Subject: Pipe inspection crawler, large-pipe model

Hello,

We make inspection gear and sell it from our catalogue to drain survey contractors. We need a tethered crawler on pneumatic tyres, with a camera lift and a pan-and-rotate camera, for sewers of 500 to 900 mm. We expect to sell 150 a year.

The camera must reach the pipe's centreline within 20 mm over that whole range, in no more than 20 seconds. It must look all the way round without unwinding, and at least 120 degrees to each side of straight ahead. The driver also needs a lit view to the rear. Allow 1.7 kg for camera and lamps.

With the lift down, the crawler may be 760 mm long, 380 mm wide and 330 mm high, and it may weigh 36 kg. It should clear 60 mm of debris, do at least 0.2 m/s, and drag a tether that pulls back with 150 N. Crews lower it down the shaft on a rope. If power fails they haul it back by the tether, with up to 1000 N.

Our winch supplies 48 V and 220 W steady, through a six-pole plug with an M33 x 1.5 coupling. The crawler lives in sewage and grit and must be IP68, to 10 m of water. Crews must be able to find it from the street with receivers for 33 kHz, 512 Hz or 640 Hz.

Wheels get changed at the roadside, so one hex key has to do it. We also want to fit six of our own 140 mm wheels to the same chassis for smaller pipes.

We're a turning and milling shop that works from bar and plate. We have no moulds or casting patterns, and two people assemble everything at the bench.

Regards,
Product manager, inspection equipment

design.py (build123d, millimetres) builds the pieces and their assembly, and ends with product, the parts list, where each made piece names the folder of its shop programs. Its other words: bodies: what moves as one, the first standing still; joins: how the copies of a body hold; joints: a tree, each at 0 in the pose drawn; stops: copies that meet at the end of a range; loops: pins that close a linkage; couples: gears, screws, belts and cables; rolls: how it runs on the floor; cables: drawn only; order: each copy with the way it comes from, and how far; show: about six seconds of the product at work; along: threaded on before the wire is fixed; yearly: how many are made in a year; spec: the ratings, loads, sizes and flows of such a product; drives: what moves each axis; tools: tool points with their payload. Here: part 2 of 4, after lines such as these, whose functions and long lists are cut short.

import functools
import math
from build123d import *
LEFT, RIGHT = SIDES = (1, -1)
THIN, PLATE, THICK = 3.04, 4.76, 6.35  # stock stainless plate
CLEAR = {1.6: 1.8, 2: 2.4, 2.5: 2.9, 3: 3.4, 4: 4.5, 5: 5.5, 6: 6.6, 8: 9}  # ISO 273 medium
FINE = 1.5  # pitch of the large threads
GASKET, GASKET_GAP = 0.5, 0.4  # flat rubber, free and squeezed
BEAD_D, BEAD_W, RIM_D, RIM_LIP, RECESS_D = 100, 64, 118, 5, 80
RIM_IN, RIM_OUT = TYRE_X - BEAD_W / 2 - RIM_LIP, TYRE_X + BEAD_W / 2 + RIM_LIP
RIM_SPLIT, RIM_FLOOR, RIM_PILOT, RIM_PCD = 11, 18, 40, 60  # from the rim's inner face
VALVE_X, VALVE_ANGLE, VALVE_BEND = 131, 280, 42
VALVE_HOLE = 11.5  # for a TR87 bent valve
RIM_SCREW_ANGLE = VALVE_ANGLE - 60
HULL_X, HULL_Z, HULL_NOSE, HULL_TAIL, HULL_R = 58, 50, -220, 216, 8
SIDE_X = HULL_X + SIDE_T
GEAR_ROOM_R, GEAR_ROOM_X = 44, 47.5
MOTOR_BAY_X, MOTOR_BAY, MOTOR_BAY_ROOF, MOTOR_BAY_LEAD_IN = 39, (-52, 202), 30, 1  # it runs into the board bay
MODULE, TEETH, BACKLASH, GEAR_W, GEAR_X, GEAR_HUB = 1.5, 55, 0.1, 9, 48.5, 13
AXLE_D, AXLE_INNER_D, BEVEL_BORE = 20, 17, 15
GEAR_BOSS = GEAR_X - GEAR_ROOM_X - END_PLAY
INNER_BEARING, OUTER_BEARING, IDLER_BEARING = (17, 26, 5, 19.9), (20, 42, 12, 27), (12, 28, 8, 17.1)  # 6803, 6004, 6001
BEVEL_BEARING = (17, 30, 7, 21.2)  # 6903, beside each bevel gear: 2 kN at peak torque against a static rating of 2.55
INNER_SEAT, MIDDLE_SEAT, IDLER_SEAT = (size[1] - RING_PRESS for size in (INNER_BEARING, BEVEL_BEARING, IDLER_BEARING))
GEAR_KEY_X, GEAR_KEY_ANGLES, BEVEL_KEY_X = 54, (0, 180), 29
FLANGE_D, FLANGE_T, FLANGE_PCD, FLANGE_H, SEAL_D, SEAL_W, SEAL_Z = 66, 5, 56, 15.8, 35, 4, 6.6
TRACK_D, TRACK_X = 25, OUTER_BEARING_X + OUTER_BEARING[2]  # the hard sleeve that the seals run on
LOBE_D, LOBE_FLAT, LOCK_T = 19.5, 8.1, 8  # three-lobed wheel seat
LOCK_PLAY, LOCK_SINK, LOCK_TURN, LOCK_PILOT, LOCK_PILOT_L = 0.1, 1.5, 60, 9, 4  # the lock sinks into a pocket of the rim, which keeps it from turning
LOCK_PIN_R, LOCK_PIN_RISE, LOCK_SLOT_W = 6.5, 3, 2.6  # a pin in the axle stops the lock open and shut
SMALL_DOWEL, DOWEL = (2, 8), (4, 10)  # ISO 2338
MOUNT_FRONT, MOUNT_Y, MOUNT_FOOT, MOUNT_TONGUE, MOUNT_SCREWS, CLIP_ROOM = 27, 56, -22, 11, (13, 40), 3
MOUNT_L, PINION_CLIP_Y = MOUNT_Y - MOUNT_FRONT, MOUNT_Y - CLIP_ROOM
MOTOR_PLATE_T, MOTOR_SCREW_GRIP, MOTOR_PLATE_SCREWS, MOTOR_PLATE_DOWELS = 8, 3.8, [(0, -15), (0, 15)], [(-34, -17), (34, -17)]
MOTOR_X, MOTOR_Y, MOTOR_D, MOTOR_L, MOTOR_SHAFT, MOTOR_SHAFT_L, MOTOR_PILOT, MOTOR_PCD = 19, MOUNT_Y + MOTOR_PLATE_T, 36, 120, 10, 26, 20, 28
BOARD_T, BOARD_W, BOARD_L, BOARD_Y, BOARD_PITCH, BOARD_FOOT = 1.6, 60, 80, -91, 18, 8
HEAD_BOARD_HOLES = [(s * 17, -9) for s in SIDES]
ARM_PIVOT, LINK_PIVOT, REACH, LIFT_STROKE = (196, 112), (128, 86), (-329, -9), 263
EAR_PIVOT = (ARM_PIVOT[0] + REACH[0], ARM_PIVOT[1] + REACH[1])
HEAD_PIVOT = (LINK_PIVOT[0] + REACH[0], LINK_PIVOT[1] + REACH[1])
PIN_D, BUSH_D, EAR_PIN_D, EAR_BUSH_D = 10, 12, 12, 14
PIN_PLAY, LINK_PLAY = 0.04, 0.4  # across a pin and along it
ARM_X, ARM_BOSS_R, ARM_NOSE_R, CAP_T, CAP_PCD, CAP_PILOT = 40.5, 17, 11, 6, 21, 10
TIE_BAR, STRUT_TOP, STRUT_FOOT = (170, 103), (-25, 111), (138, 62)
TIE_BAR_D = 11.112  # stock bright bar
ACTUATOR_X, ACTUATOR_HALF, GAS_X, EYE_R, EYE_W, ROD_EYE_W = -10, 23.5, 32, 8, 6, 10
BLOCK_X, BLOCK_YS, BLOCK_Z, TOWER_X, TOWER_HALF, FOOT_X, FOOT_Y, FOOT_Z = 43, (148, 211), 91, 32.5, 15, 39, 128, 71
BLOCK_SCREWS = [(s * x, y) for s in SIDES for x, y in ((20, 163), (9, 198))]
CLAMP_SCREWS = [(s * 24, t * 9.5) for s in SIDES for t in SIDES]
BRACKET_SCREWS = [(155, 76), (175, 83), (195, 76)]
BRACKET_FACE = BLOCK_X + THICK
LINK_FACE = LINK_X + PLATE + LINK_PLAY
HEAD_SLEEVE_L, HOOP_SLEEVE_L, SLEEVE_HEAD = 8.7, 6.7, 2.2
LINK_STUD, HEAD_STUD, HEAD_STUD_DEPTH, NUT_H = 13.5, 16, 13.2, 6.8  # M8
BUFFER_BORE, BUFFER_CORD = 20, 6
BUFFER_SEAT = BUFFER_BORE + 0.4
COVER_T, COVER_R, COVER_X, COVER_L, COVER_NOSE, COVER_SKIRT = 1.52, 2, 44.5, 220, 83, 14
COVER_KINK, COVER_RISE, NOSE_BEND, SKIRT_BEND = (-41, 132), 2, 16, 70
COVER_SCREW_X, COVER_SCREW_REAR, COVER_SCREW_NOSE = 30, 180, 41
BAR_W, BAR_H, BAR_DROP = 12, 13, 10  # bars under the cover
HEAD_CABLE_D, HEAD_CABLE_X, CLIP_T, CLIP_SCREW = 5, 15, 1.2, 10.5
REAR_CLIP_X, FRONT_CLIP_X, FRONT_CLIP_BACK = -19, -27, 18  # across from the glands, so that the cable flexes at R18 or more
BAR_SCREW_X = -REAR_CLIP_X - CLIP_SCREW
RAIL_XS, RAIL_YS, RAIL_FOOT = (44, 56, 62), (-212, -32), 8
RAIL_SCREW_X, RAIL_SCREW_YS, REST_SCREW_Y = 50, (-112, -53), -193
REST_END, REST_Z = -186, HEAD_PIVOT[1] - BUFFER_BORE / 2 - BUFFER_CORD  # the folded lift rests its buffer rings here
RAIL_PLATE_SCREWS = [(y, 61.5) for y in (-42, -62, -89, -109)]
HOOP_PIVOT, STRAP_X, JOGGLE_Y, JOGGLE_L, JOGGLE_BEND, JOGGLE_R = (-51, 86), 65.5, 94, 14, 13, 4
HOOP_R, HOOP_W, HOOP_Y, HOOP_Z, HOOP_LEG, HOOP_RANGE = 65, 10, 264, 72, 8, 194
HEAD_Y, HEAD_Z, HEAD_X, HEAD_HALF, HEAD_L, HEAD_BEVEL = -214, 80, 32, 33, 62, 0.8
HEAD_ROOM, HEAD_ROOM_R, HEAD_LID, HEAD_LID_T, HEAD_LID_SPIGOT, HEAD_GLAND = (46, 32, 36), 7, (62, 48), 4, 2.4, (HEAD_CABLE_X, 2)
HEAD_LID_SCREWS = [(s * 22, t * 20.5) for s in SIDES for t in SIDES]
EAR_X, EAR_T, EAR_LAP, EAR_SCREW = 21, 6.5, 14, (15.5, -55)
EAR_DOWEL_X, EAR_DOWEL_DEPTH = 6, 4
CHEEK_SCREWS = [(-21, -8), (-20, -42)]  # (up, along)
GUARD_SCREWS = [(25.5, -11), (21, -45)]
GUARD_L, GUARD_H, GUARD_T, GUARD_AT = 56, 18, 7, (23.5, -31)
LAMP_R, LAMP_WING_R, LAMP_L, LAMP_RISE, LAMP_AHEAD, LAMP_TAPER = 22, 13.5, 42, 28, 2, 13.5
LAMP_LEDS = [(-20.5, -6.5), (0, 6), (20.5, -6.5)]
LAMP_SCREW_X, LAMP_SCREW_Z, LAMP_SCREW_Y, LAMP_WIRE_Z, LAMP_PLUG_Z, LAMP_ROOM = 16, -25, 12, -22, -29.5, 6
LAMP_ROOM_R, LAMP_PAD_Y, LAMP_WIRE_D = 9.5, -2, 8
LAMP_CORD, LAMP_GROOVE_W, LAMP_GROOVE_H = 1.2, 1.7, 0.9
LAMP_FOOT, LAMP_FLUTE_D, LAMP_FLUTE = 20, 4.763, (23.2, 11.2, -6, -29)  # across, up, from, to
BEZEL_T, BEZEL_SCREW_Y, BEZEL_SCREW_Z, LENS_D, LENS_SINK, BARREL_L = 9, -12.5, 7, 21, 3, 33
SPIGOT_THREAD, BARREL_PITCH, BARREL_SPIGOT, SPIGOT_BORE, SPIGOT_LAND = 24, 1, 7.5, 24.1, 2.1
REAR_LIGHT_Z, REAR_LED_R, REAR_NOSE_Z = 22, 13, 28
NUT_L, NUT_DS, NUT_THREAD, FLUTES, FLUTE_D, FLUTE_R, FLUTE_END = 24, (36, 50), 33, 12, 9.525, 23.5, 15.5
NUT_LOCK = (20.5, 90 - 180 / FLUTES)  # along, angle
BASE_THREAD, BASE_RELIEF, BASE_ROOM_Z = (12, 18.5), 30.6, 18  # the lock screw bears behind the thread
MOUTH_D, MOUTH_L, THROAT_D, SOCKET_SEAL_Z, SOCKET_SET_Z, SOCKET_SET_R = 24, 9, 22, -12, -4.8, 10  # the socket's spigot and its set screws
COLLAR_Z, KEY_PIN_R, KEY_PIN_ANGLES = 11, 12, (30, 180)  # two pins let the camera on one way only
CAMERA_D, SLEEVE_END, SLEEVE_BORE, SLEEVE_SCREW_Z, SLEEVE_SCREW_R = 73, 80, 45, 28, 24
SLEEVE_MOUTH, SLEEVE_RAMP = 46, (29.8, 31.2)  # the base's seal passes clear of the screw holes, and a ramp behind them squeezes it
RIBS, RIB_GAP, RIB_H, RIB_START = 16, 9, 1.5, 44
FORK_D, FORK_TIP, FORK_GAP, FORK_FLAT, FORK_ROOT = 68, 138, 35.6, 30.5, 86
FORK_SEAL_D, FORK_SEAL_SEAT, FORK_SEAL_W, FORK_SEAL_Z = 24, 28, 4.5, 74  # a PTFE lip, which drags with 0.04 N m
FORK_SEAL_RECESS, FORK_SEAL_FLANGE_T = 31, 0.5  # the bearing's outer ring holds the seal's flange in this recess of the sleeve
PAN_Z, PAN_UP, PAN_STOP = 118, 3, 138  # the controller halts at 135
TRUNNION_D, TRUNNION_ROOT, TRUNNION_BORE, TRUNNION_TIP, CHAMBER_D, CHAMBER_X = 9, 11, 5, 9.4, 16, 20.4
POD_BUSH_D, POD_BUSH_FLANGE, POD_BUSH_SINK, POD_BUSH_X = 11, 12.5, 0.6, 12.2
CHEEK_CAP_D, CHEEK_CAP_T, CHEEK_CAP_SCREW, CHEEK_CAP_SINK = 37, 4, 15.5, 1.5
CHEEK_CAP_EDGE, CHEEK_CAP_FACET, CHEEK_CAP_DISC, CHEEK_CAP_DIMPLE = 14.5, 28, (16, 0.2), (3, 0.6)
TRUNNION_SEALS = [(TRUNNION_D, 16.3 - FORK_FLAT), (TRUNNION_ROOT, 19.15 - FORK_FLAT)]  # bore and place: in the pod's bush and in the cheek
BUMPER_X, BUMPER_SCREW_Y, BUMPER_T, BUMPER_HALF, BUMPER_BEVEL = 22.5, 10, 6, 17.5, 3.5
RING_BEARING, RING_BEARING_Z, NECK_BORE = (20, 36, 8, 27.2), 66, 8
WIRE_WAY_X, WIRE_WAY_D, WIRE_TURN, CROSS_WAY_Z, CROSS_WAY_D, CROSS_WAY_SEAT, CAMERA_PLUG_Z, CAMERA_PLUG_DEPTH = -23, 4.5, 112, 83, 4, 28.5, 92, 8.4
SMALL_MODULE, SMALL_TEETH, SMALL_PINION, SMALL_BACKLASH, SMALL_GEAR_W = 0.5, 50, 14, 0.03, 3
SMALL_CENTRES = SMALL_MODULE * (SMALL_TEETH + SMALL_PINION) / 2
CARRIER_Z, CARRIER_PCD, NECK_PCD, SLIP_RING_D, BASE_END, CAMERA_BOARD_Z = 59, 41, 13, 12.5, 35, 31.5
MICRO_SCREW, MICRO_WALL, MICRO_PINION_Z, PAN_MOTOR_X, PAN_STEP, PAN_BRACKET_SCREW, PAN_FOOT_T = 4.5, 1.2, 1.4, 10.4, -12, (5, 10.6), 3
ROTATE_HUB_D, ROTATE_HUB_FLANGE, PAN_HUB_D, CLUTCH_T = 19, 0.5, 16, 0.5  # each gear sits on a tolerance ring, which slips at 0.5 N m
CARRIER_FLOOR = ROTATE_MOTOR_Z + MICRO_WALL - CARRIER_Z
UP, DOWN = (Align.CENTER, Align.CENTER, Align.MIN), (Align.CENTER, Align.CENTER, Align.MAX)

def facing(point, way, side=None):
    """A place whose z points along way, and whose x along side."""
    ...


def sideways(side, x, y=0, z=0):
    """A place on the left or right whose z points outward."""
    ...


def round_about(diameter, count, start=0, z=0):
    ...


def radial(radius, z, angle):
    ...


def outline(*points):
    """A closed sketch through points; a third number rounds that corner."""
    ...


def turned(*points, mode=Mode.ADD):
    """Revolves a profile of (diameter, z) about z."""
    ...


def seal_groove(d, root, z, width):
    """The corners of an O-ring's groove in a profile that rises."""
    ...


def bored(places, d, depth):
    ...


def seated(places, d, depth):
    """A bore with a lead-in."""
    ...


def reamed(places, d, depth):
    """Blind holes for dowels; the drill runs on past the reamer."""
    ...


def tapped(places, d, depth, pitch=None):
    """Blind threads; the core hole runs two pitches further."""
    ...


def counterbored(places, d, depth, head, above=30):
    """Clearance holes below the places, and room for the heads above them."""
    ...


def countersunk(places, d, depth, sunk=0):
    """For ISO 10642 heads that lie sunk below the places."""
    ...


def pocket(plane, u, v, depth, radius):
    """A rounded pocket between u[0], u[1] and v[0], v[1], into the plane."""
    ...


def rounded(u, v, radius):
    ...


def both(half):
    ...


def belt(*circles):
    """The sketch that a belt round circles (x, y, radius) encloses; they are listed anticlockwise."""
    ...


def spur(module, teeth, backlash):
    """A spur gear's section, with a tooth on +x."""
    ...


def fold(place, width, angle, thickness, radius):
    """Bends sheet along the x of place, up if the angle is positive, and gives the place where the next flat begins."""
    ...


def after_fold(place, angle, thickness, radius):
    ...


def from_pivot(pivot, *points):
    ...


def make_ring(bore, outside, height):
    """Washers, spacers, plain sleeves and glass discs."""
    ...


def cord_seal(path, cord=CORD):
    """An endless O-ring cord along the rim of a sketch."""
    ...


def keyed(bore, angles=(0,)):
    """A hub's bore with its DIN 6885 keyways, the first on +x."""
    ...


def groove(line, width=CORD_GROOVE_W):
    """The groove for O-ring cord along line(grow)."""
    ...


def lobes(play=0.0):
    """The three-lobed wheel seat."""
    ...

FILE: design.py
def make_axle_gear():
    with BuildPart() as gear:
        extrude(spur(MODULE, TEETH, BACKLASH), GEAR_W)
        turned((0, -GEAR_BOSS), (19.8, -GEAR_BOSS), (19.8, 0), (30, 0), (30, GEAR_W), (28, GEAR_W, 0.8), (28, GEAR_ROOM_X + GEAR_HUB - GEAR_X), (0, GEAR_ROOM_X + GEAR_HUB - GEAR_X))
        extrude(keyed(AXLE_INNER_D, GEAR_KEY_ANGLES), GEAR_HUB + 1, both=True, mode=Mode.SUBTRACT)
    return gear.part


def make_idler_gear():
    with BuildPart() as gear:
        extrude(spur(MODULE, TEETH, BACKLASH), GEAR_W)
        seat = IDLER_BEARING[2]
        turned((0, 0), (IDLER_SEAT + 0.8, 0), (IDLER_SEAT, 0.4), (IDLER_SEAT, seat), (24, seat), (24, GEAR_W), (0, GEAR_W), mode=Mode.SUBTRACT)
    return gear.part


def make_idler_pin():
    d, collar, end = IDLER_BEARING[0], GEAR_X - GEAR_ROOM_X, HULL_X + 5 - GEAR_ROOM_X
    with BuildPart() as pin:
        turned((0, -5), (PIN_D - 0.8, -5), (PIN_D + 0.03, -4.4), (PIN_D + 0.03, 0), (15.5, 0), (15.5, collar), (d, collar), (d, end - 0.6), (d - 1.2, end), (0, end))
    return pin.part


def make_seal_sleeve():  # also the shoulder for the wheel
    length = RIM_IN - TRACK_X
    with BuildPart() as sleeve:
        turned((AXLE_D + 0.6, 0), (TRACK_D - 0.6, 0), (TRACK_D, 0.3), (TRACK_D, length - 1.8), (TRACK_D - 1, length), (AXLE_D, length), (AXLE_D, 0.3))
    return sleeve.part


def make_seal_flange():  # two seals lie back to back in it, with grease between them
    seat = TRACK_X - SIDE_X
    with BuildPart() as flange:
        turned((45.8, 0), (FLANGE_D, 0), (FLANGE_D, FLANGE_T - 1.5), (FLANGE_D - 3, FLANGE_T), (48, FLANGE_T), (48, 8), (39, FLANGE_H), (TRACK_D + 0.5, FLANGE_H), (TRACK_D + 0.5, SEAL_Z + 2 * SEAL_W),
               (SEAL_D, SEAL_Z + 2 * SEAL_W), (SEAL_D, seat + 0.5), (SEAL_D + 0.6, seat), (OUTER_BEARING[1], seat), (OUTER_BEARING[1], 1.2), (45.8, 1.2))
        counterbored(round_about(FLANGE_PCD, 4, 45, 3), 4, 3, 7.5)
    return flange.part


def make_wheel_lock():  # the screw draws it round to its stop, into the rim's pocket and tight on the axle; two turns back free it
    swing = LOCK_TURN - math.degrees((LOCK_SLOT_W - SMALL_DOWEL[0]) / LOCK_PIN_R)
    with BuildPart() as lock:
        extrude(lobes(-LOCK_PLAY), LOCK_T)
        chamfer(lock.faces().sort_by(Axis.Z)[-1].edges(), 1)
        with BuildSketch():
            with BuildLine(mode=Mode.PRIVATE) as arc:
                CenterArc((0, 0), LOCK_PIN_R, -swing / 2, swing)
            SlotArc(arc.edge(), LOCK_SLOT_W)
        extrude(amount=LOCK_PIN_RISE + 0.3, mode=Mode.SUBTRACT)
        Cylinder((LOCK_PILOT - 0.05) / 2, LOCK_PILOT_L, align=DOWN)
        counterbored([Pos(0, 0, LOCK_T - 3.5)], 6, LOCK_T + LOCK_PILOT_L, 11.5)
    return lock.part


def mount_face():
    """It has two notches for the cables."""
    half, roof = MOTOR_BAY_X - 0.1, MOTOR_BAY_ROOF
    return outline((-half, MOUNT_FOOT, 3), (half, MOUNT_FOOT, 3), (half, roof), (32, roof), (32, 18, 3.5), (6, 18, 3.5), (6, roof), (-6, roof), (-6, 18, 3.5), (-32, 18, 3.5), (-32, roof), (-half, roof))


def make_motor_mount():  # carries the pinions' bearings
    """z runs forward from its back, y up."""
    roof, back = MOTOR_BAY_ROOF, lambda x, y: facing((x, y, 0), (0, 0, -1))
    with BuildPart() as mount:
        extrude(mount_face(), MOUNT_L, dir=(0, 0, 1))
        extrude(rounded(both(6), (roof - MOUNT_TONGUE, roof), 0), MOUNT_Y - MOUNT_SCREWS[0] + 7)
        for s in SIDES:
            bored([back(s * MOTOR_X, 0)], 26, MOUNT_L)
            seated([back(s * MOTOR_X, 0)], BEVEL_BEARING[1], BEVEL_BEARING[2] + CLIP_ROOM)
            seated([Pos(s * MOTOR_X, 0, MOUNT_L)], BEVEL_BEARING[1], BEVEL_BEARING[2])
        tapped([back(*p) for p in MOTOR_PLATE_SCREWS], 4, 7.5)
        reamed([back(*p) for p in MOTOR_PLATE_DOWELS], DOWEL[0], DOWEL[1] / 2)
        counterbored([facing((0, roof - MOUNT_TONGUE, MOUNT_Y - y), (0, -1, 0)) for y in MOUNT_SCREWS], 5, MOUNT_TONGUE, 9, roof - MOUNT_FOOT)
    return mount.part


def make_motor_plate():
    """z runs forward from the motors' faces, y up."""
    with BuildPart() as plate:
        extrude(mount_face(), MOTOR_PLATE_T, dir=(0, 0, 1))
        for s in SIDES:
            bored([Pos(s * MOTOR_X, 0, MOTOR_PLATE_T)], MOTOR_SHAFT + 2, MOTOR_PLATE_T)
            bored([facing((s * MOTOR_X, 0, 0), (0, 0, -1))], MOTOR_PILOT, 2.5)
            counterbored([Pos(s * MOTOR_X, 0) * p for p in round_about(MOTOR_PCD, 4, 45, MOTOR_SCREW_GRIP)], 4, MOTOR_SCREW_GRIP, 7.5)
        bored([Pos(x, y, MOTOR_PLATE_T) for x, y in MOTOR_PLATE_SCREWS], CLEAR[4], MOTOR_PLATE_T)
        bored([Pos(x, y, MOTOR_PLATE_T) for x, y in MOTOR_PLATE_DOWELS], DOWEL[0] + 0.02, MOTOR_PLATE_T)
    return plate.part


def make_inner_rim():
    with BuildPart() as rim:  # bead seat for a 4 inch tyre
        turned((0, 0), (RIM_D - 2, 0), (RIM_D, 1), (RIM_D, RIM_LIP - 1), (RIM_D - 2, RIM_LIP), (BEAD_D, RIM_LIP), (BEAD_D, RIM_SPLIT), (RIM_PILOT - 0.05, RIM_SPLIT), (RIM_PILOT - 0.05, RIM_FLOOR - 0.6), (RIM_PILOT - 1.2, RIM_FLOOR), (0, RIM_FLOOR))
        extrude(lobes(0.04), RIM_FLOOR, mode=Mode.SUBTRACT)
        chamfer(rim.faces().sort_by(Axis.Z)[0].inner_wires()[0].edges(), 1)
        extrude(Pos(0, 0, RIM_FLOOR) * Rot(0, 0, LOCK_TURN) * lobes(0.04), -LOCK_SINK, mode=Mode.SUBTRACT)  # pocket for the lock
        bored(round_about(RIM_PCD, 3, RIM_SCREW_ANGLE, RIM_SPLIT), 6, RIM_SPLIT)
    return rim.part


def make_outer_rim():
    face = RIM_OUT - RIM_IN
    with BuildPart() as rim:
        turned((RIM_PILOT, RIM_SPLIT), (BEAD_D - 2, RIM_SPLIT), (BEAD_D, RIM_SPLIT + 1), (BEAD_D, face - RIM_LIP), (RIM_D - 2, face - RIM_LIP), (RIM_D, face - RIM_LIP + 1), (RIM_D, face, 1.5), (RECESS_D, face, 3), (RECESS_D, RIM_FLOOR, 2), (RIM_PILOT, RIM_FLOOR))
        bored(round_about(RIM_PCD, 3, RIM_SCREW_ANGLE, RIM_FLOOR), CLEAR[6], RIM_FLOOR - RIM_SPLIT)  # floor of the recess
        bored([radial(BEAD_D / 2, VALVE_X - RIM_IN, VALVE_ANGLE)], VALVE_HOLE, 12)  # the tube's valve passes here
    return rim.part


# ---------------------------------------------------------------- lift

COVER_PLACE = Pos(0, *COVER_KINK) * Rot(0, 0, 180) * Rot(COVER_RISE, 0, 0)
NOSE = after_fold(Location(), -NOSE_BEND, COVER_T, COVER_R)
COVER_SEATS = [Pos(0, -COVER_SCREW_REAR), NOSE * Pos(0, COVER_SCREW_NOSE)]
UNDER_BAR = Pos(0, 0, -BAR_H) * Rot(0, 180, 0)  # its x is the crawler's
BAR_ENDS = [tuple((COVER_PLACE * seat * Pos(0, 0, -BAR_DROP)).position)[1:] for seat in COVER_SEATS]


def make_rear_block():
    """Its origin is the arms' pivot."""
    at = lambda x, y, z: Pos(x, y - ARM_PIVOT[0], z - ARM_PIVOT[1])
    front, rear, foot = BLOCK_YS[0] - ARM_PIVOT[0], BLOCK_YS[1] - ARM_PIVOT[0], FOOT_Y - ARM_PIVOT[0]
    base = Plane.XY.offset(HULL_Z - ARM_PIVOT[1])
    with BuildPart() as block:
        extrude(base * outline((-FOOT_X, foot, 2), (FOOT_X, foot, 2), (FOOT_X, front + 5), (-FOOT_X, front + 5)), FOOT_Z - HULL_Z)
        extrude(base * rounded(both(BLOCK_X), (front, rear), 0), BLOCK_Z - HULL_Z)
        extrude(base * rounded(both(TOWER_X), both(TOWER_HALF), 0), ARM_PIVOT[1] - HULL_Z)
        for x, width in ((GAS_X, EYE_W), (-GAS_X, EYE_W), (ACTUATOR_X, ROD_EYE_W)):  # slots for the struts
            pocket(Plane.XZ.offset(-foot), (x - width / 2 - 0.4, x + width / 2 + 0.4), (HULL_Z + 1.5 - ARM_PIVOT[1], 0), front - foot, 3.3)
        bored([at(FOOT_X, *STRUT_FOOT) * Rot(0, 90, 0)], PIN_D, 2 * FOOT_X)
        for s in SIDES:
            bored([sideways(s, TOWER_X)], BUSH_D, 16)  # half seat for the bush
            tapped([at(0, y, z) * sideways(s, BLOCK_X) for y, z in BRACKET_SCREWS], 5, 9)
        counterbored([at(x, y, BLOCK_Z - 11) for x, y in BLOCK_SCREWS], 6, BLOCK_Z - 11 - HULL_Z, 11, 40)
        tapped([Pos(*p) for p in CLAMP_SCREWS], 4, 10)
    return block.part


def make_block_cap():
    with BuildPart() as cap:
        extrude(Plane.YZ * outline((-TOWER_HALF, 0), (TOWER_HALF, 0), (TOWER_HALF, ARM_BOSS_R - 5), (TOWER_HALF - 5, ARM_BOSS_R), (5 - TOWER_HALF, ARM_BOSS_R), (-TOWER_HALF, ARM_BOSS_R - 5)), TOWER_X, both=True)
        bored([sideways(s, TOWER_X) for s in SIDES], BUSH_D, 16)
        counterbored([Pos(x, y, 11) for x, y in CLAMP_SCREWS], 4, 11, 8)
    return cap.part


def make_bracket():
    with BuildPart() as bracket:
        with BuildSketch():
            add(outline(*from_pivot(LINK_PIVOT, (126, 73.2), (147, 69, 20), (203, 69, 2), (203, BLOCK_Z, 2), (150, BLOCK_Z, 12), (132, 98.3))))
            Circle(13)
        extrude(amount=THICK)
        bored([Pos(0, 0, THICK)], 8, THICK)
        bored([Pos(y, z, THICK) for y, z in from_pivot(LINK_PIVOT, *BRACKET_SCREWS)], CLEAR[5], THICK)
    return bracket.part


def make_arm():
    with BuildPart() as arm:
        with BuildSketch():
            add(outline(*from_pivot(ARM_PIVOT, (EAR_PIVOT[0], 99), (-110, 102, 30), (132, 101, 15), (150, 95, 15), (ARM_PIVOT[0], 95), (ARM_PIVOT[0], 123), (COVER_KINK[0], 130.5, 10), (EAR_PIVOT[0], 107.5))))
            Circle(ARM_BOSS_R)
            with Locations(REACH):
                Circle(ARM_NOSE_R)
        extrude(amount=PLATE)
        on = lambda *points: [Pos(y, z, PLATE) for y, z in from_pivot(ARM_PIVOT, *points)]
        bored(on(ARM_PIVOT), CAP_PILOT, PLATE)
        bored(on(EAR_PIVOT), 8, PLATE)
        bored(round_about(CAP_PCD, 3, z=PLATE), CLEAR[4], PLATE)
        bored(on(TIE_BAR, STRUT_TOP), CLEAR[5], PLATE)
        bored(on(*BAR_ENDS), CLEAR[3], PLATE)
    return arm.part


def make_link():
    with BuildPart() as link:
        with BuildSketch():
            add(outline(*from_pivot(LINK_PIVOT, (-196.5, 62.7), (-137, 82, 40), (LINK_PIVOT[0], 74), (LINK_PIVOT[0], 98), (105, 97, 30), (-138, 108, 25), (-204.5, 91.6))))
            Circle(12)
            with Locations(REACH):
                Circle(15)
        extrude(amount=PLATE)
        bored([Pos(0, 0, PLATE), Pos(*REACH, PLATE)], BUSH_D, PLATE)
    return link.part


def make_arm_hub():
    flange = ARM_X - TOWER_X - 1.1
    with BuildPart() as hub:
        turned((0, -flange - 15), (PIN_D - 1.2, -flange - 15), (PIN_D - PIN_PLAY, -flange - 14.4), (PIN_D - PIN_PLAY, -flange), (2 * ARM_BOSS_R - 2, -flange), (2 * ARM_BOSS_R - 1, 0.5 - flange), (2 * ARM_BOSS_R - 1, 0), (CAP_PILOT - 0.04, 0), (CAP_PILOT - 0.04, PLATE - 1), (CAP_PILOT - 1, PLATE - 0.5), (0, PLATE - 0.5))
        bored(round_about(CAP_PCD, 3), 4, flange)
    return hub.part


def make_pivot_cap():
    with BuildPart() as cap:
        turned((0, 0), (2 * ARM_BOSS_R, 0), (2 * ARM_BOSS_R, CAP_T - 1), (2 * ARM_BOSS_R - 2, CAP_T), (0, CAP_T))
        countersunk(round_about(CAP_PCD, 3, z=CAP_T), 4, CAP_T)
    return cap.part


def make_ear_hub():
    body = ARM_X - EAR_X - 1.1
    with BuildPart() as hub:
        turned((0, -body - 15), (EAR_PIN_D - 1.2, -body - 15), (EAR_PIN_D - PIN_PLAY, -body - 14.4), (EAR_PIN_D - PIN_PLAY, -body), (18, -body), (18, -10), (2 * ARM_NOSE_R, -9), (2 * ARM_NOSE_R, 0), (7.96, 0), (7.96, PLATE - 0.7), (7.2, PLATE - 0.3), (0, PLATE - 0.3))
        tapped([Pos(0, 0, PLATE - 0.3)], 5, 13)
    return hub.part


def cross_rod(d):
    with BuildPart() as rod:
        turned((0, -ARM_X), (d - 0.8, -ARM_X), (d, 0.4 - ARM_X), (d, ARM_X - 0.4), (d - 0.8, ARM_X), (0, ARM_X))
        tapped([facing((0, 0, s * ARM_X), (0, 0, s)) for s in SIDES], 5, 9)
    return rod.part


def make_tie_bar():
    return cross_rod(TIE_BAR_D)


def make_strut_pin():
    return cross_rod(PIN_D - PIN_PLAY)


def make_foot_pin():
    d, end = PIN_D - PIN_PLAY, FOOT_X + 3
    with BuildPart() as pin:  # the grooves are for DIN 471 rings
        turned((0, 0), (d, 0), (d, FOOT_X), (9.6, FOOT_X), (9.6, FOOT_X + 1.1), (d, FOOT_X + 1.1), (d, end - 0.6), (d - 1.2, end), (0, end))
        mirror(about=Plane.XY)
    return pin.part


def make_cover_bar():
    with BuildPart() as bar:
        Box(2 * ARM_X, BAR_W, BAR_H, align=DOWN)
        tapped([Pos(s * COVER_SCREW_X, 0) for s in SIDES], 4, 7.8)
        tapped([sideways(s, ARM_X, 0, -BAR_DROP) for s in SIDES], 3, 6.1)
        tapped([UNDER_BAR * Pos(s * BAR_SCREW_X, 0) for s in SIDES], 4, 7)
    return bar.part


def make_clip_plate():  # holds the front cable clip back from the head
    half, back = BAR_SCREW_X + 5.5, -FRONT_CLIP_BACK
    with BuildPart() as plate:
        extrude(outline((half, BAR_W / 2, 2), (-half, BAR_W / 2, 2), (FRONT_CLIP_X - 4, back + 6, 2), (FRONT_CLIP_X - 4, back - 6, 2), (FRONT_CLIP_X + CLIP_SCREW + 6, back - 6, 2), (half, -BAR_W / 2, 2)), THIN, dir=(0, 0, 1))
        bored([Pos(s * BAR_SCREW_X, 0, THIN) for s in SIDES], CLEAR[4], THIN)
        bored([Pos(FRONT_CLIP_X + CLIP_SCREW, back, THIN)], 4, THIN)
    return plate.part


def make_link_pin():
    journal = LINK_FACE - BRACKET_FACE
    with BuildPart() as pin:
        turned((0, -LINK_STUD), (7, -LINK_STUD), (8, 0.5 - LINK_STUD), (8, 0), (PIN_D - PIN_PLAY, 0), (PIN_D - PIN_PLAY, journal), (20, journal), (20, journal + 2.5), (18, journal + 3.5), (0, journal + 3.5))
        with Locations(*[(0, s * 11, journal) for s in SIDES]):
            Box(20, 5, 4, align=UP, mode=Mode.SUBTRACT)  # for a 17 mm spanner
    return pin.part


def make_head_pin():
    boss = BRACKET_FACE - HEAD_X - PLATE
    seat = LINK_FACE - HEAD_SLEEVE_L - HEAD_X - PLATE
    with BuildPart() as pin:
        turned((0, -HEAD_STUD), (6.4, -HEAD_STUD), (8, 0.8 - HEAD_STUD), (8, -2), (6.3, -2), (6.3, 0), (22, 0), (22, boss - BUFFER_CORD), (BUFFER_SEAT, boss - BUFFER_CORD), (BUFFER_SEAT, boss), (0, boss))
        bored([Pos(0, 0, boss)], PIN_D, boss - seat)
        tapped([Pos(0, 0, seat)], 5, 6.5)
        with Locations(*[(0, s * 12, 0) for s in SIDES]):
            Box(20, 5, boss - BUFFER_CORD - 1, align=UP, mode=Mode.SUBTRACT)  # for a 19 mm spanner
    return pin.part


def pivot_sleeve(length):
    with BuildPart() as sleeve:
        turned((CLEAR[5], -length), (PIN_D - 0.6, -length), (PIN_D - PIN_PLAY, 0.3 - length), (PIN_D - PIN_PLAY, 0), (19, 0), (19, 1.2), (13, 1.2), (13, SLEEVE_HEAD - 0.5), (12, SLEEVE_HEAD), (CLEAR[5], SLEEVE_HEAD))
    return sleeve.part


def make_head_sleeve():
    return pivot_sleeve(HEAD_SLEEVE_L)


def make_hoop_sleeve():
    return pivot_sleeve(HOOP_SLEEVE_L)


def cover_skirts():
    """Each skirt: the place of its fold, the fold's length, and its outline beyond the fold."""
    long, short = COVER_L - 2, COVER_NOSE - 2
    top = [(0, 0), (long, 0), (long, COVER_SKIRT), (58, COVER_SKIRT), (0, 1)]
    nose = [(0, 0), (short, 0), (short, 1), (32, COVER_SKIRT), (2, COVER_SKIRT)]
    back = lambda points, length: [(length - x, y) for x, y in points[::-1]]
    return [(Pos(-COVER_X, -COVER_L) * Rot(0, 0, 90), long, top), (Pos(COVER_X, -2) * Rot(0, 0, -90), long, back(top, long)),
            (NOSE * Pos(-COVER_X, 2) * Rot(0, 0, 90), short, nose), (NOSE * Pos(COVER_X, COVER_NOSE) * Rot(0, 0, -90), short, back(nose, short))]


def cover_nose():
    with BuildSketch() as nose:
        with BuildLine():
            Polyline((COVER_X - 4, COVER_NOSE), (COVER_X, COVER_NOSE), (COVER_X, 0), (-COVER_X, 0), (-COVER_X, COVER_NOSE), (4 - COVER_X, COVER_NOSE))
            ThreePointArc((4 - COVER_X, COVER_NOSE), (0, COVER_NOSE - 11), (COVER_X - 4, COVER_NOSE))
        make_face()
    return nose.sketch


def make_cover():
    """Its origin lies under the kink; y points to the nose."""
    with BuildPart() as cover:
        extrude(rounded(both(COVER_X), (-COVER_L, 0), 0), COVER_T)
        fold(Pos(-COVER_X, 0), 2 * COVER_X, -NOSE_BEND, COVER_T, COVER_R)
        extrude(NOSE * cover_nose(), COVER_T, dir=Plane(NOSE).z_dir)
        for place, length, points in cover_skirts():
            extrude(fold(place, length, -SKIRT_BEND, COVER_T, COVER_R) * outline(*points), COVER_T)
        bored([seat * Pos(s * COVER_SCREW_X, 0, COVER_T) for seat in COVER_SEATS for s in SIDES], CLEAR[4], COVER_T)
    return cover.part


# ---------------------------------------------------------------- rails and hoop; their origin is the hoop's pivot

def make_rail_left():
    (inner, fin, outer), (nose, tail), top = RAIL_XS, RAIL_YS, HULL_Z + RAIL_FOOT
    with BuildPart() as rail:
        extrude(Plane.YZ.offset(inner) * outline(*from_pivot(HOOP_PIVOT, (nose, HULL_Z), (tail, HULL_Z), (tail, top), (REST_END + 10, top, 12), (REST_END, REST_Z), (nose, REST_Z, 5))), outer - inner)
        extrude(Plane.YZ.offset(fin) * outline(*from_pivot(HOOP_PIVOT, (-140, HULL_Z), (tail, HULL_Z), (tail, 104, 18), (-59, 104, 18), (-122, top, 12), (-140, top))), outer - fin)
        bored([sideways(LEFT, outer, y, z) for y, z in from_pivot(HOOP_PIVOT, HOOP_PIVOT, *RAIL_PLATE_SCREWS)], 5, outer - fin)
        countersunk([Pos(RAIL_SCREW_X, y, z) for y, z in from_pivot(HOOP_PIVOT, (REST_SCREW_Y, REST_Z), *[(y, top) for y in RAIL_SCREW_YS])], 4, REST_Z - HULL_Z)
    return rail.part


def make_rail_right():
    with BuildPart() as rail:
        add(mirror(make_rail_left(), Plane.YZ, mode=Mode.PRIVATE))
    return rail.part

def make_rail_plate():
    with BuildPart() as plate:
        extrude(outline(*from_pivot(HOOP_PIVOT, (-126, HULL_Z + 2, 2), (RAIL_YS[1] - 1, HULL_Z + 2, 2), (RAIL_YS[1] - 1, 101, 16), (-58, 101, 16))), THIN)
        bored([Pos(0, 0, THIN)], PIN_D, THIN)
        bored([Pos(y, z, THIN) for y, z in from_pivot(HOOP_PIVOT, *RAIL_PLATE_SCREWS)], CLEAR[5], THIN)
    return plate.part


STRAP_TOP, STRAP_BOTTOM, STRAP_FOLD = HOOP_Z + THICK - HOOP_PIVOT[1], HULL_Z - HOOP_PIVOT[1], JOGGLE_Y - HOOP_PIVOT[0]


def strap_flats():
    """The strap's front, with x up and y to the rear, and its tail beyond the joggle."""
    with BuildSketch() as front:
        add(outline((12.9, 1.8), (-12.6, -3), (STRAP_BOTTOM + 3, 110, 60), (STRAP_BOTTOM, STRAP_FOLD - 12), (STRAP_BOTTOM, STRAP_FOLD), (STRAP_TOP, STRAP_FOLD), (STRAP_TOP, STRAP_FOLD - 12)))
        Circle(13)
        Circle(BUSH_D / 2, mode=Mode.SUBTRACT)
    start = JOGGLE_Y + JOGGLE_L * math.cos(math.radians(JOGGLE_BEND)) + (2 * JOGGLE_R + THIN) * math.sin(math.radians(JOGGLE_BEND))
    seat, leg = STRAP_TOP - THICK, HOOP_Y - HOOP_LEG - start
    tail = outline((STRAP_BOTTOM, 0), (STRAP_TOP, 0), (STRAP_TOP, leg), (seat, leg), (seat, leg + 24), (seat - 4, leg + 24), (STRAP_BOTTOM, leg - 17, 15))
    return front.sketch, tail


def strap(way):
    """way: whether the joggle leaves the front flat upward or downward."""
    front, tail = strap_flats()
    width = STRAP_TOP - STRAP_BOTTOM
    with BuildPart() as part:
        extrude(front, THIN, dir=(0, 0, 1))
        slant = fold(Pos(STRAP_BOTTOM, STRAP_FOLD), width, way * JOGGLE_BEND, THIN, JOGGLE_R)
        extrude(slant * rounded((0, width), (0, JOGGLE_L), 0), THIN)
        rear = fold(slant * Pos(0, JOGGLE_L), width, -way * JOGGLE_BEND, THIN, JOGGLE_R)
        extrude(rear * Pos(-STRAP_BOTTOM, 0) * tail, THIN, dir=(0, 0, 1))
    return part.part


def make_strap_left():
    return strap(1)


def make_strap_right():
    return strap(-1)


def make_hoop_ring():
    with BuildPart() as ring:
        with BuildSketch():
            Circle(HOOP_R)
            Circle(HOOP_R - HOOP_W, mode=Mode.SUBTRACT)
            Rectangle(2 * HOOP_R, HOOP_R, align=(Align.CENTER, Align.MIN), mode=Mode.INTERSECT)
            with Locations(*[(s * (HOOP_R - HOOP_W / 2), -HOOP_LEG / 2) for s in SIDES]):
                Rectangle(HOOP_W, HOOP_LEG)
        extrude(amount=THICK)
    return ring.part


# ---------------------------------------------------------------- head block and lamps: x across, y up, z forward

HEAD_PIN_AT = (HEAD_PIVOT[1] - HEAD_Z, HEAD_Y - HEAD_PIVOT[0])  # (up, along)
HEAD_FLOOR = facing((0, 0, HEAD_ROOM[2] - HEAD_L), (0, 0, -1), (1, 0, 0))
LAMP_PLACES = [Rot(0, 0, turn) * Pos(0, HEAD_HALF + LAMP_RISE, LAMP_AHEAD) for turn in (0, 180)]


def head_room(grow=0):
    return rounded(both(HEAD_ROOM[0] / 2 + grow), both(HEAD_ROOM[1] / 2 + grow), HEAD_ROOM_R + grow)


def make_head_block():
    back = lambda x, y: facing((x, y, -HEAD_L), (0, 0, -1))
    with BuildPart() as block:
        Box(2 * HEAD_X, 2 * HEAD_HALF, HEAD_L, align=DOWN)
        chamfer(block.edges().filter_by(Axis.Z), 1.5)
        chamfer(block.faces().sort_by(Axis.Z)[-1].edges(), HEAD_BEVEL)
        extrude(HEAD_FLOOR * head_room(), HEAD_ROOM[2], mode=Mode.SUBTRACT)  # room for the board
        tapped([HEAD_FLOOR * Pos(*p) for p in HEAD_BOARD_HOLES], 3, 7)
        seated([Location()], MOUTH_D, MOUTH_L + 0.3)  # seat of the camera socket
        seated([Pos(0, 0, -MOUTH_L - 0.3)], THROAT_D, HEAD_L / 2)
        pocket(Plane((0, HEAD_HALF, 0), x_dir=(1, 0, 0), z_dir=(0, 1, 0)), both(EAR_X + 0.1), (HEAD_L - EAR_LAP - 0.1, HEAD_L + 10), EAR_T, 3.5)
        tapped([back(*p) for p in HEAD_LID_SCREWS], 3, 6.5)
        for s in SIDES:
            flat = lambda x, z, drop=0: facing((x, s * (HEAD_HALF - drop), z), (0, s, 0))
            tapped([flat(t * LAMP_SCREW_X, LAMP_AHEAD + LAMP_SCREW_Z) for t in SIDES], 4, 11.2)
            bored([flat(0, LAMP_AHEAD + LAMP_WIRE_Z)], LAMP_WIRE_D, HEAD_HALF - 8)  # wire way and seal seat under the lamp
            bored([flat(0, LAMP_AHEAD + LAMP_WIRE_Z)], LAMP_WIRE_D + 4, 1.15)
            tapped([sideways(s, HEAD_X, *HEAD_PIN_AT)], 8, HEAD_STUD_DEPTH)
            tapped([sideways(s, HEAD_X, *p) for p in CHEEK_SCREWS + GUARD_SCREWS], 3, 6.1)
            tapped([facing((s * EAR_SCREW[0], HEAD_HALF - EAR_T, EAR_SCREW[1]), (0, 1, 0))], 4, 6.7)
            reamed([facing((s * EAR_DOWEL_X, HEAD_HALF - EAR_T, EAR_SCREW[1]), (0, 1, 0))], DOWEL[0], EAR_DOWEL_DEPTH)
            bored([flat(0, SOCKET_SET_Z)], 6, HEAD_HALF)  # for the socket's set screws, under the lamps
    return block.part


def head_lid(thickness):
    with BuildPart() as lid:
        extrude(rounded(both(HEAD_LID[0] / 2), both(HEAD_LID[1] / 2), 4), thickness)
        bored([Pos(x, y, thickness) for x, y in HEAD_LID_SCREWS], CLEAR[3], thickness)
    return lid.part


def make_head_lid():
    with BuildPart() as lid:
        add(head_lid(HEAD_LID_T))
        extrude(head_room(-0.3), -HEAD_LID_SPIGOT)
        bored([Pos(*HEAD_GLAND, HEAD_LID_T)], 12, HEAD_LID_T + HEAD_LID_SPIGOT)
    return lid.part


def make_head_gasket():
    with BuildPart() as gasket:
        add(head_lid(GASKET))
        extrude(head_room(), GASKET, mode=Mode.SUBTRACT)
    return gasket.part


def make_head_board():  # the leads pass under its lower edge
    with BuildPart() as board:
        extrude(rounded(both(21), (-14, 9), 4), BOARD_T)
        bored([Pos(x, y, BOARD_T) for x, y in HEAD_BOARD_HOLES], 3.2, BOARD_T)
    return board.part


def make_head_ear():
    """Its origin is the arms' front pivot, its axes are the crawler's."""
    top, front = HEAD_Z + HEAD_HALF - EAR_PIVOT[1], HEAD_Y + HEAD_L - EAR_LAP - EAR_PIVOT[0]
    with BuildPart() as ear:
        extrude(Plane.YZ * outline((front, top), (front, top - EAR_T), (-top, top - EAR_T, 3.5), (-top, -top, top - 0.5), (top, -top, top - 0.5), (top, top, top - 0.5)), EAR_X, both=True)
        chamfer(ear.edges().filter_by(Axis.Z).group_by(Axis.Y)[0], 2.5)
        bored([sideways(LEFT, EAR_X)], EAR_BUSH_D, 2 * EAR_X)
        for x, d in ((EAR_SCREW[0], CLEAR[4]), (EAR_DOWEL_X, DOWEL[0] + 0.02)):
            bored([Pos(s * x, HEAD_Y - EAR_SCREW[1] - EAR_PIVOT[0], top) for s in SIDES], d, EAR_T)
    return ear.part


def make_cheek_plate():
    """x is up, y forward."""
    with BuildPart() as plate:
        extrude(outline((10, 0, 1), (-25, 0, 1), (-25, -48, 6), (-10, -70, 3), (10, -70, 3)), PLATE, dir=(0, 0, 1))
        bored([Pos(*HEAD_PIN_AT, PLATE)], 8.4, PLATE)
        bored([Pos(*p, PLATE) for p in CHEEK_SCREWS], CLEAR[3], PLATE)
    return plate.part


def side_guard(side):
    with BuildPart() as guard:
        extrude(rounded(both(GUARD_H / 2), both(GUARD_L / 2), 0), GUARD_T)
        chamfer(guard.faces().sort_by(Axis.Z)[-1].edges(), 2.5)
        countersunk([Pos(up - GUARD_AT[0], side * (along - GUARD_AT[1]), GUARD_T) for up, along in GUARD_SCREWS], 3, GUARD_T)
    return guard.part


def make_side_guard_left():
    return side_guard(LEFT)


def make_side_guard_right():
    return side_guard(RIGHT)


def lamp_face():
    (x, y), low = LAMP_LEDS[2], LAMP_R - 10
    return belt((x, y, LAMP_WING_R), (0, 0, LAMP_R), (-x, y, LAMP_WING_R), (-12, -low, 10), (12, -low, 10))


def lamp_room(grow=0):
    radius = LAMP_ROOM_R + grow
    with BuildSketch() as room:
        for wing in LAMP_LEDS[::2]:
            add(belt((*wing, radius), (*LAMP_LEDS[1], radius)))
        fillet(room.vertices().sort_by_distance((0, -radius, 0))[0], 6 - grow)
    return room.sketch


def lamp_seal_line(grow=0):
    return lamp_room(1.9 + grow)


def make_lamp_body():
    above = lambda x, y, z: facing((x, y, z), (0, 1, 0))
    with BuildPart() as body:
        with BuildSketch():
            add(lamp_face())
            add(rounded(both(LAMP_FOOT), (-LAMP_RISE, -15), 0))
            offset(amount=5, kind=Kind.INTERSECTION)
            offset(amount=-5)  # rounds the inside corners of the foot
        extrude(amount=-LAMP_L)
        turned((2 * LAMP_R, -LAMP_L), (2 * (LAMP_R + LAMP_TAPER), LAMP_TAPER - LAMP_L), (2 * (LAMP_R + LAMP_TAPER), -LAMP_L), mode=Mode.SUBTRACT)
        extrude(lamp_room(), -LAMP_ROOM, mode=Mode.SUBTRACT)  # room for the LEDs, its seal and the wire way
        extrude(groove(lamp_seal_line, LAMP_GROOVE_W), -LAMP_GROOVE_H, mode=Mode.SUBTRACT)
        bored([Location()], 9, LAMP_L - 7)
        tapped([Pos(0, BEZEL_SCREW_Y)], 3, 8)
        counterbored([above(s * LAMP_SCREW_X, LAMP_SCREW_Y, LAMP_SCREW_Z) for s in SIDES], 4, LAMP_RISE + LAMP_SCREW_Y, 8)
        bored([facing((0, -LAMP_RISE, LAMP_WIRE_Z), (0, -1, 0))], LAMP_WIRE_D, LAMP_RISE - 1.5)
        bored([above(0, LAMP_R, LAMP_PLUG_Z)], 12, 2.2)
        bored([above(0, LAMP_R, LAMP_PLUG_Z)], 5, 9)
        bored([above(0, LAMP_R, LAMP_PLUG_Z)], 4.2, LAMP_R - 2)
        across, up, start, end = LAMP_FLUTE
        for s in SIDES:
            with Locations((s * across, up, 0)):
                add(make_flute(LAMP_FLUTE_D, start, end), mode=Mode.SUBTRACT)
    return body.part


def make_flute(d, start, end):
    """What a ball mill sweeps along z."""
    with BuildPart() as flute:
        with BuildSketch(Plane.XZ):
            with Locations((0, (start + end) / 2)):
                SlotCenterToCenter(abs(end - start), d, rotation=90)
            split(bisect_by=Plane.YZ)
        revolve(axis=Axis.Z)
    return flute.part


def make_camera_lamp_body():
    with BuildPart() as body:
        add(make_lamp_body())
        back = facing((0, 0, -LAMP_L), (0, 0, -1))
        tapped([back], SPIGOT_THREAD, BARREL_SPIGOT + 1.2, BARREL_PITCH)
        seated([back], SPIGOT_BORE, SPIGOT_LAND)  # seat of the seal
    return body.part


def make_lamp_bezel():
    with BuildPart() as bezel:
        extrude(lamp_face(), BEZEL_T)
        chamfer(bezel.faces().sort_by(Axis.Z)[-1].edges(), 1)
        bored([Pos(*p, BEZEL_T) for p in LAMP_LEDS], LENS_D, LENS_SINK)
        bored([Pos(*p, BEZEL_T) for p in LAMP_LEDS], LENS_D - 2, BEZEL_T)  # behind the lenses' rims
        counterbored([Pos(0, BEZEL_SCREW_Y, BEZEL_SCREW_Z)], 3, BEZEL_T, 6.5)
    return bezel.part


def make_lamp_seal():
    return cord_seal(lamp_seal_line(), LAMP_CORD)


def make_lamp_board():
    with BuildPart() as board:
        extrude(lamp_room(-0.3), BOARD_T)
    return board.part


def make_camera_barrel():
    """z points to the rear, from the lamp's back."""
    d = 2 * LAMP_R
    with BuildPart() as barrel:
        turned((12, -BARREL_SPIGOT), (SPIGOT_THREAD - 1.4, -BARREL_SPIGOT), (SPIGOT_THREAD, 0.7 - BARREL_SPIGOT), (SPIGOT_THREAD, -2.15), (21.6, -2.15), (21.6, 0), (d - 0.6, 0), (d, 0.3), (d, BARREL_L, 2.5), (38.1, BARREL_L), (38.1, BARREL_L - 3.5), (36, BARREL_L - 3.5), (36, REAR_LIGHT_Z), (33, REAR_LIGHT_Z), (33, 3), (12, 3))  # spigot and bore
    return barrel.part


def make_rear_camera():
    with BuildPart() as module:
        turned((0, -4), (11.9, -4), (11.9, 3), (20, 3), (20, 18), (14, 18), (14, REAR_NOSE_Z), (9, REAR_NOSE_Z), (8, REAR_NOSE_Z - 1), (0, REAR_NOSE_Z - 0.4))
    return module.part


def make_rear_light_board():  # six LEDs round the rear camera's lens
    return make_ring(14.6, 35.6, BOARD_T)


# ---------------------------------------------------------------- camera: x across, y up, z forward from the head block

def key_pins(z):
    return [Rot(0, 0, angle) * Pos(KEY_PIN_R, 0, z) for angle in KEY_PIN_ANGLES]


def make_camera_socket():  # two set screws in its spigot hold it and set it upright
    spigot, land, end = MOUTH_D - 0.04, THROAT_D - 0.05, SOCKET_SEAL_Z - 3
    with BuildPart() as socket:
        turned((14, end), (land - 1, end), (land, end + 0.5), *seal_groove(land, 19.6, SOCKET_SEAL_Z, 2), (land, -MOUTH_L), (spigot - 0.8, -MOUTH_L), (spigot, 0.4 - MOUTH_L), (spigot, 0),
               (27, 0), (27, 8), (31, 8), (31, COLLAR_Z), (21, COLLAR_Z), (20, COLLAR_Z - 0.8), (20, 2), (14, 2))
        bored([radial(MOUTH_D / 2, SOCKET_SET_Z, s * 90) for s in SIDES], 6.1, MOUTH_D / 2 - SOCKET_SET_R)
        reamed(key_pins(COLLAR_Z), SMALL_DOWEL[0], SMALL_DOWEL[1] / 2)
    return socket.part


def make_camera_nut():
    with BuildPart() as nut:
        turned((27.2, 0.3), (NUT_DS[0], 0.3), (NUT_DS[1], NUT_L - 1), (NUT_DS[1], NUT_L - 0.2), (NUT_THREAD, NUT_L - 0.2), (NUT_THREAD, 12), (NUT_THREAD - FINE, 12), (NUT_THREAD - FINE, 8), (27.2, 8))  # thread and collar
        with PolarLocations(FLUTE_R, FLUTES):
            add(make_flute(FLUTE_D, -10, FLUTE_END), mode=Mode.SUBTRACT)
        bored([radial(NUT_DS[1] / 2, NUT_LOCK[0], NUT_LOCK[1])], 3, 10)
    return nut.part


def make_camera_base():
    band, collar, (start, end) = SLEEVE_BORE - 0.05, SLEEVE_MOUTH - 0.05, BASE_THREAD
    with BuildPart() as base:
        turned((14, 3), (19, 3), (19.95, 3.8), (19.95, 5.5), (17.6, 5.5), (17.6, 7.5), (19.95, 7.5), (19.95, COLLAR_Z), (30, COLLAR_Z), (30, start), (NUT_THREAD - 2, start), (NUT_THREAD, start + 1), (NUT_THREAD, end), (BASE_RELIEF, end), (BASE_RELIEF, NUT_L),
               (collar, NUT_L), (collar, SLEEVE_RAMP[0] - 0.2), (band, SLEEVE_RAMP[1] - 0.2), (band, 31.5), (42.6, 31.5), (42.6, 33.5), (band, 33.5), (band, BASE_END - 0.6), (band - 1, BASE_END), (38, BASE_END), (38, CAMERA_BOARD_Z), (24, CAMERA_BOARD_Z), (24, BASE_ROOM_Z), (14, BASE_ROOM_Z))
        bored([p * Rot(180, 0, 0) for p in key_pins(COLLAR_Z)], SMALL_DOWEL[0] + 0.1, SMALL_DOWEL[1] / 2 + 0.5)
        tapped([radial(SLEEVE_MOUTH / 2, SLEEVE_SCREW_Z, 60 * k) for k in range(6)], 2.5, 5.9)
        tapped(round_about(31, 2, 90, CAMERA_BOARD_Z), 2, 4.2)
    return base.part


def make_camera_board():
    with BuildPart() as board:
        Cylinder(18.7, BOARD_T, align=UP)
        bored(round_about(31, 2, 90, BOARD_T), 2.2, BOARD_T)
    return board.part


def make_camera_sleeve():
    bore, shoulder = RING_BEARING[1], RING_BEARING_Z + RING_BEARING[2]
    with BuildPart() as sleeve:
        turned((SLEEVE_MOUTH + 1, NUT_L), (NUT_DS[1], NUT_L), (CAMERA_D, 47), (CAMERA_D, 72), (FORK_D + 0.6, SLEEVE_END - 0.3), (FORK_SEAL_D + 0.4, SLEEVE_END - 0.3),
               (FORK_SEAL_D + 0.4, FORK_SEAL_Z + FORK_SEAL_W), (FORK_SEAL_SEAT, FORK_SEAL_Z + FORK_SEAL_W), (FORK_SEAL_SEAT, shoulder + 1), (FORK_SEAL_SEAT + 0.6, shoulder + FORK_SEAL_FLANGE_T),
               (FORK_SEAL_RECESS, shoulder + FORK_SEAL_FLANGE_T), (FORK_SEAL_RECESS, shoulder), (bore, shoulder), (bore, RING_BEARING_Z + 0.4), (bore + 0.6, RING_BEARING_Z), (SLEEVE_BORE, RING_BEARING_Z), (SLEEVE_BORE, SLEEVE_RAMP[1]), (SLEEVE_MOUTH, SLEEVE_RAMP[0]), (SLEEVE_MOUTH, NUT_L + 0.8))  # bearing seat and seal bore
        with BuildSketch(Plane.XY.offset(RIB_START)):  # the grooves have round flanks
            with PolarLocations(CAMERA_D / 2 - RIB_H + 5, RIBS):
                RectangleRounded(10, RIB_GAP, 3.25)
        extrude(amount=SLEEVE_END, mode=Mode.SUBTRACT)
        counterbored([radial(SLEEVE_SCREW_R, SLEEVE_SCREW_Z, 60 * k) for k in range(6)], 2.5, 3, 5)
        tapped([p * Rot(180, 0, 0) for p in round_about(CARRIER_PCD, 3, 90, RING_BEARING_Z)], 2, 5.8)
    return sleeve.part


def make_motor_carrier():
    """Its origin lies on its back; the motor stands at -y."""
    height = RING_BEARING_Z - CARRIER_Z
    with BuildPart() as carrier:
        Cylinder((SLEEVE_BORE - 0.1) / 2, height, align=UP)
        with BuildSketch(Plane.XY.offset(CARRIER_FLOOR)):
            Circle(15)
            Rectangle(17, 30, align=(Align.CENTER, Align.MAX))
        extrude(amount=height, mode=Mode.SUBTRACT)
        pocket(Plane.XY.offset(CARRIER_FLOOR - MICRO_WALL), both(7.5), (-30, 6.5 - SMALL_CENTRES), height, 2.5)  # for the motor
        bored([Pos(0, 0, CARRIER_FLOOR)], SLIP_RING_D + 0.1, CARRIER_FLOOR)
        bored([Pos(0, -SMALL_CENTRES, CARRIER_FLOOR)], 4.2, MICRO_WALL)
        countersunk([Pos(s * MICRO_SCREW, -SMALL_CENTRES, CARRIER_FLOOR) for s in SIDES], 1.6, MICRO_WALL)
        bored(round_about(CARRIER_PCD, 3, 90, height), 2.2, height)
    return carrier.part


def make_rotate_hub():  # clamps the bearing's inner ring
    """z points to the rear, from the bearing."""
    width = ROTATE_HUB_FLANGE + SMALL_GEAR_W
    with BuildPart() as hub:
        turned((5, width), (ROTATE_HUB_D - 0.4, width), (ROTATE_HUB_D, width - 0.2), (ROTATE_HUB_D, ROTATE_HUB_FLANGE), (23, ROTATE_HUB_FLANGE), (23, 0), (NECK_BORE - 0.04, 0), (NECK_BORE - 0.04, -1.6), (NECK_BORE - 0.8, -2), (5, -2))
        countersunk(round_about(NECK_PCD, 3, 90, width), 2, width)
    return hub.part


def make_clutch_ring(hub):  # drawn squeezed and without its waves
    return make_ring(hub - 0.04, hub + 2 * CLUTCH_T + 0.04, SMALL_GEAR_W)


def clutch_gear(hub):
    with BuildPart() as gear:
        extrude(spur(SMALL_MODULE, SMALL_TEETH, SMALL_BACKLASH), SMALL_GEAR_W)
        bored([Pos(0, 0, SMALL_GEAR_W)], hub + 2 * CLUTCH_T, SMALL_GEAR_W)
    return gear.part


def make_rotate_gear():
    return clutch_gear(ROTATE_HUB_D)


def make_fork():
    neck, shoulder, land, floor = RING_BEARING[0], RING_BEARING_Z + RING_BEARING[2], FORK_SEAL_D - 0.02, CROSS_WAY_Z + CROSS_WAY_D / 2
    end = RING_BEARING_Z + 0.1  # short of the bearing's face, so that the hub clamps the ring
    with BuildPart() as fork:
        turned((NECK_BORE, end), (neck - 0.8, end), (neck, end + 0.4), (neck, shoulder), (land - 1, shoulder), (land, shoulder + 1.4), (land, SLEEVE_END),  # neck and seal track
               (FORK_D, SLEEVE_END), (FORK_D, FORK_TIP), (0, FORK_TIP), (0, floor), (NECK_BORE, floor))
        with BuildSketch(Plane.YZ):  # the cheeks narrow toward their tips
            with BuildLine():
                ThreePointArc((30, 100), (27.5, 120), (PAN_UP + BUMPER_HALF, FORK_TIP))
                Line((PAN_UP + BUMPER_HALF, FORK_TIP), (PAN_UP - BUMPER_HALF, FORK_TIP))
                ThreePointArc((PAN_UP - BUMPER_HALF, FORK_TIP), (-25, 124), (-30, 106))
                Polyline((-30, 106), (-40, 106), (-40, 60), (40, 60), (40, 100), (30, 100))
            make_face()
        extrude(amount=FORK_D, both=True, mode=Mode.INTERSECT)
        extrude(Plane.XZ * outline((-FORK_GAP / 2, FORK_ROOT, 10), (FORK_GAP / 2, FORK_ROOT, 10), (FORK_GAP / 2, 150), (-FORK_GAP / 2, 150)), FORK_D, both=True, mode=Mode.SUBTRACT)
        for s in SIDES:
            mouth = outline((-FORK_GAP / 2, FORK_ROOT - 2, 17), (FORK_GAP / 2, FORK_ROOT - 2, 17), (FORK_GAP / 2, 150), (-FORK_GAP / 2, 150))
            extrude(Plane.XZ.offset(-s * 25) * mouth, 15, dir=(0, s, 0), mode=Mode.SUBTRACT)
            extrude(Plane.YZ.offset(s * FORK_FLAT) * outline((-16, 83, 15.5), (16, 83, 15.5), (16, 150), (-16, 150)), 10, dir=(s, 0, 0), mode=Mode.SUBTRACT)
            tapped([sideways(s, FORK_FLAT, PAN_UP, PAN_Z + t * CHEEK_CAP_SCREW) for t in SIDES], 2, 4.1)
            bored([sideways(s, FORK_FLAT, PAN_UP, PAN_Z)], CHAMBER_D + 4, 1.2)  # seal seat, chamber for the leads, and the trunnion's seat
            bored([sideways(s, FORK_FLAT, PAN_UP, PAN_Z)], CHAMBER_D, FORK_FLAT - CHAMBER_X)
            seated([sideways(s, CHAMBER_X, PAN_UP, PAN_Z)], TRUNNION_ROOT, CHAMBER_X)
            tapped([Pos(s * BUMPER_X, PAN_UP + t * BUMPER_SCREW_Y, FORK_TIP) for t in SIDES], 2, 5.2)
        bored([facing((WIRE_WAY_X, 0, SLEEVE_END), (0, 0, -1))], WIRE_WAY_D, PAN_Z - SLEEVE_END - 5)  # the wire way and its cross drilling
        bored([sideways(RIGHT, FORK_D / 2, 0, CROSS_WAY_Z)], CROSS_WAY_D, FORK_D / 2)
        bored([sideways(RIGHT, FORK_D / 2, 0, CROSS_WAY_Z)], WIRE_WAY_D, FORK_D / 2 - CROSS_WAY_SEAT)
        tapped([sideways(RIGHT, FORK_FLAT, 0, CAMERA_PLUG_Z)], 5, CAMERA_PLUG_DEPTH)
        tapped([p * Rot(180, 0, 0) for p in round_about(NECK_PCD, 3, 0, end)], 2, 5.2)
    return fork.part


def make_cheek_cap():
    """x is up, z outward from the fork's flat."""
    tip, step, window = TRUNNION_TIP - FORK_FLAT, FORK_GAP / 2 - FORK_FLAT, -WIRE_WAY_X + 0.5 - FORK_FLAT
    (d, pod_seal), (root, cheek_seal) = ((bore - 0.03, z) for bore, z in TRUNNION_SEALS)
    with BuildPart() as cap:
        turned((TRUNNION_BORE, tip), (TRUNNION_D - 2, tip), (d, tip + 1), *seal_groove(d, TRUNNION_D - 1.7, pod_seal, 1.5), (d, step), (root, step), *seal_groove(root, TRUNNION_ROOT - 1.7, cheek_seal, 1.5),  # hollow trunnion
               (root, -2), (CHAMBER_D - 0.8, -2), (CHAMBER_D - 0.04, -1.6), (CHAMBER_D - 0.04, 0), (CHEEK_CAP_D, 0), (CHEEK_CAP_D, 0.8), (20, CHEEK_CAP_T), (0, CHEEK_CAP_T), (0, -4), (TRUNNION_BORE, -4))
        for across, depth in (CHEEK_CAP_DISC, CHEEK_CAP_DIMPLE):
            bored([Pos(0, 0, CHEEK_CAP_T)], across, depth)
        with Locations((CHEEK_CAP_EDGE, 0, 0)):
            Box(10, CHEEK_CAP_D, 10, align=(Align.MIN, Align.CENTER, Align.CENTER), mode=Mode.SUBTRACT)
        with Locations(Pos(CHEEK_CAP_EDGE, 0, 1.2) * Rot(0, CHEEK_CAP_FACET, 0)):
            Box(20, CHEEK_CAP_D, 5, align=UP, mode=Mode.SUBTRACT)
        with Locations((TRUNNION_D / 2 + 1, 0, tip)):
            Box(4, 10, POD_BUSH_X - TRUNNION_TIP, align=UP, mode=Mode.SUBTRACT)  # the flat that holds the pan hub
        bored([radial(TRUNNION_ROOT / 2, window, WIRE_TURN)], TRUNNION_BORE - 0.2, TRUNNION_ROOT / 2)  # faces the wire way
        countersunk([Pos(0, s * CHEEK_CAP_SCREW, CHEEK_CAP_T) for s in SIDES], 2, CHEEK_CAP_T, CHEEK_CAP_T - CHEEK_CAP_SINK)
    return cap.part


def make_pan_gear():
    return clutch_gear(PAN_HUB_D)
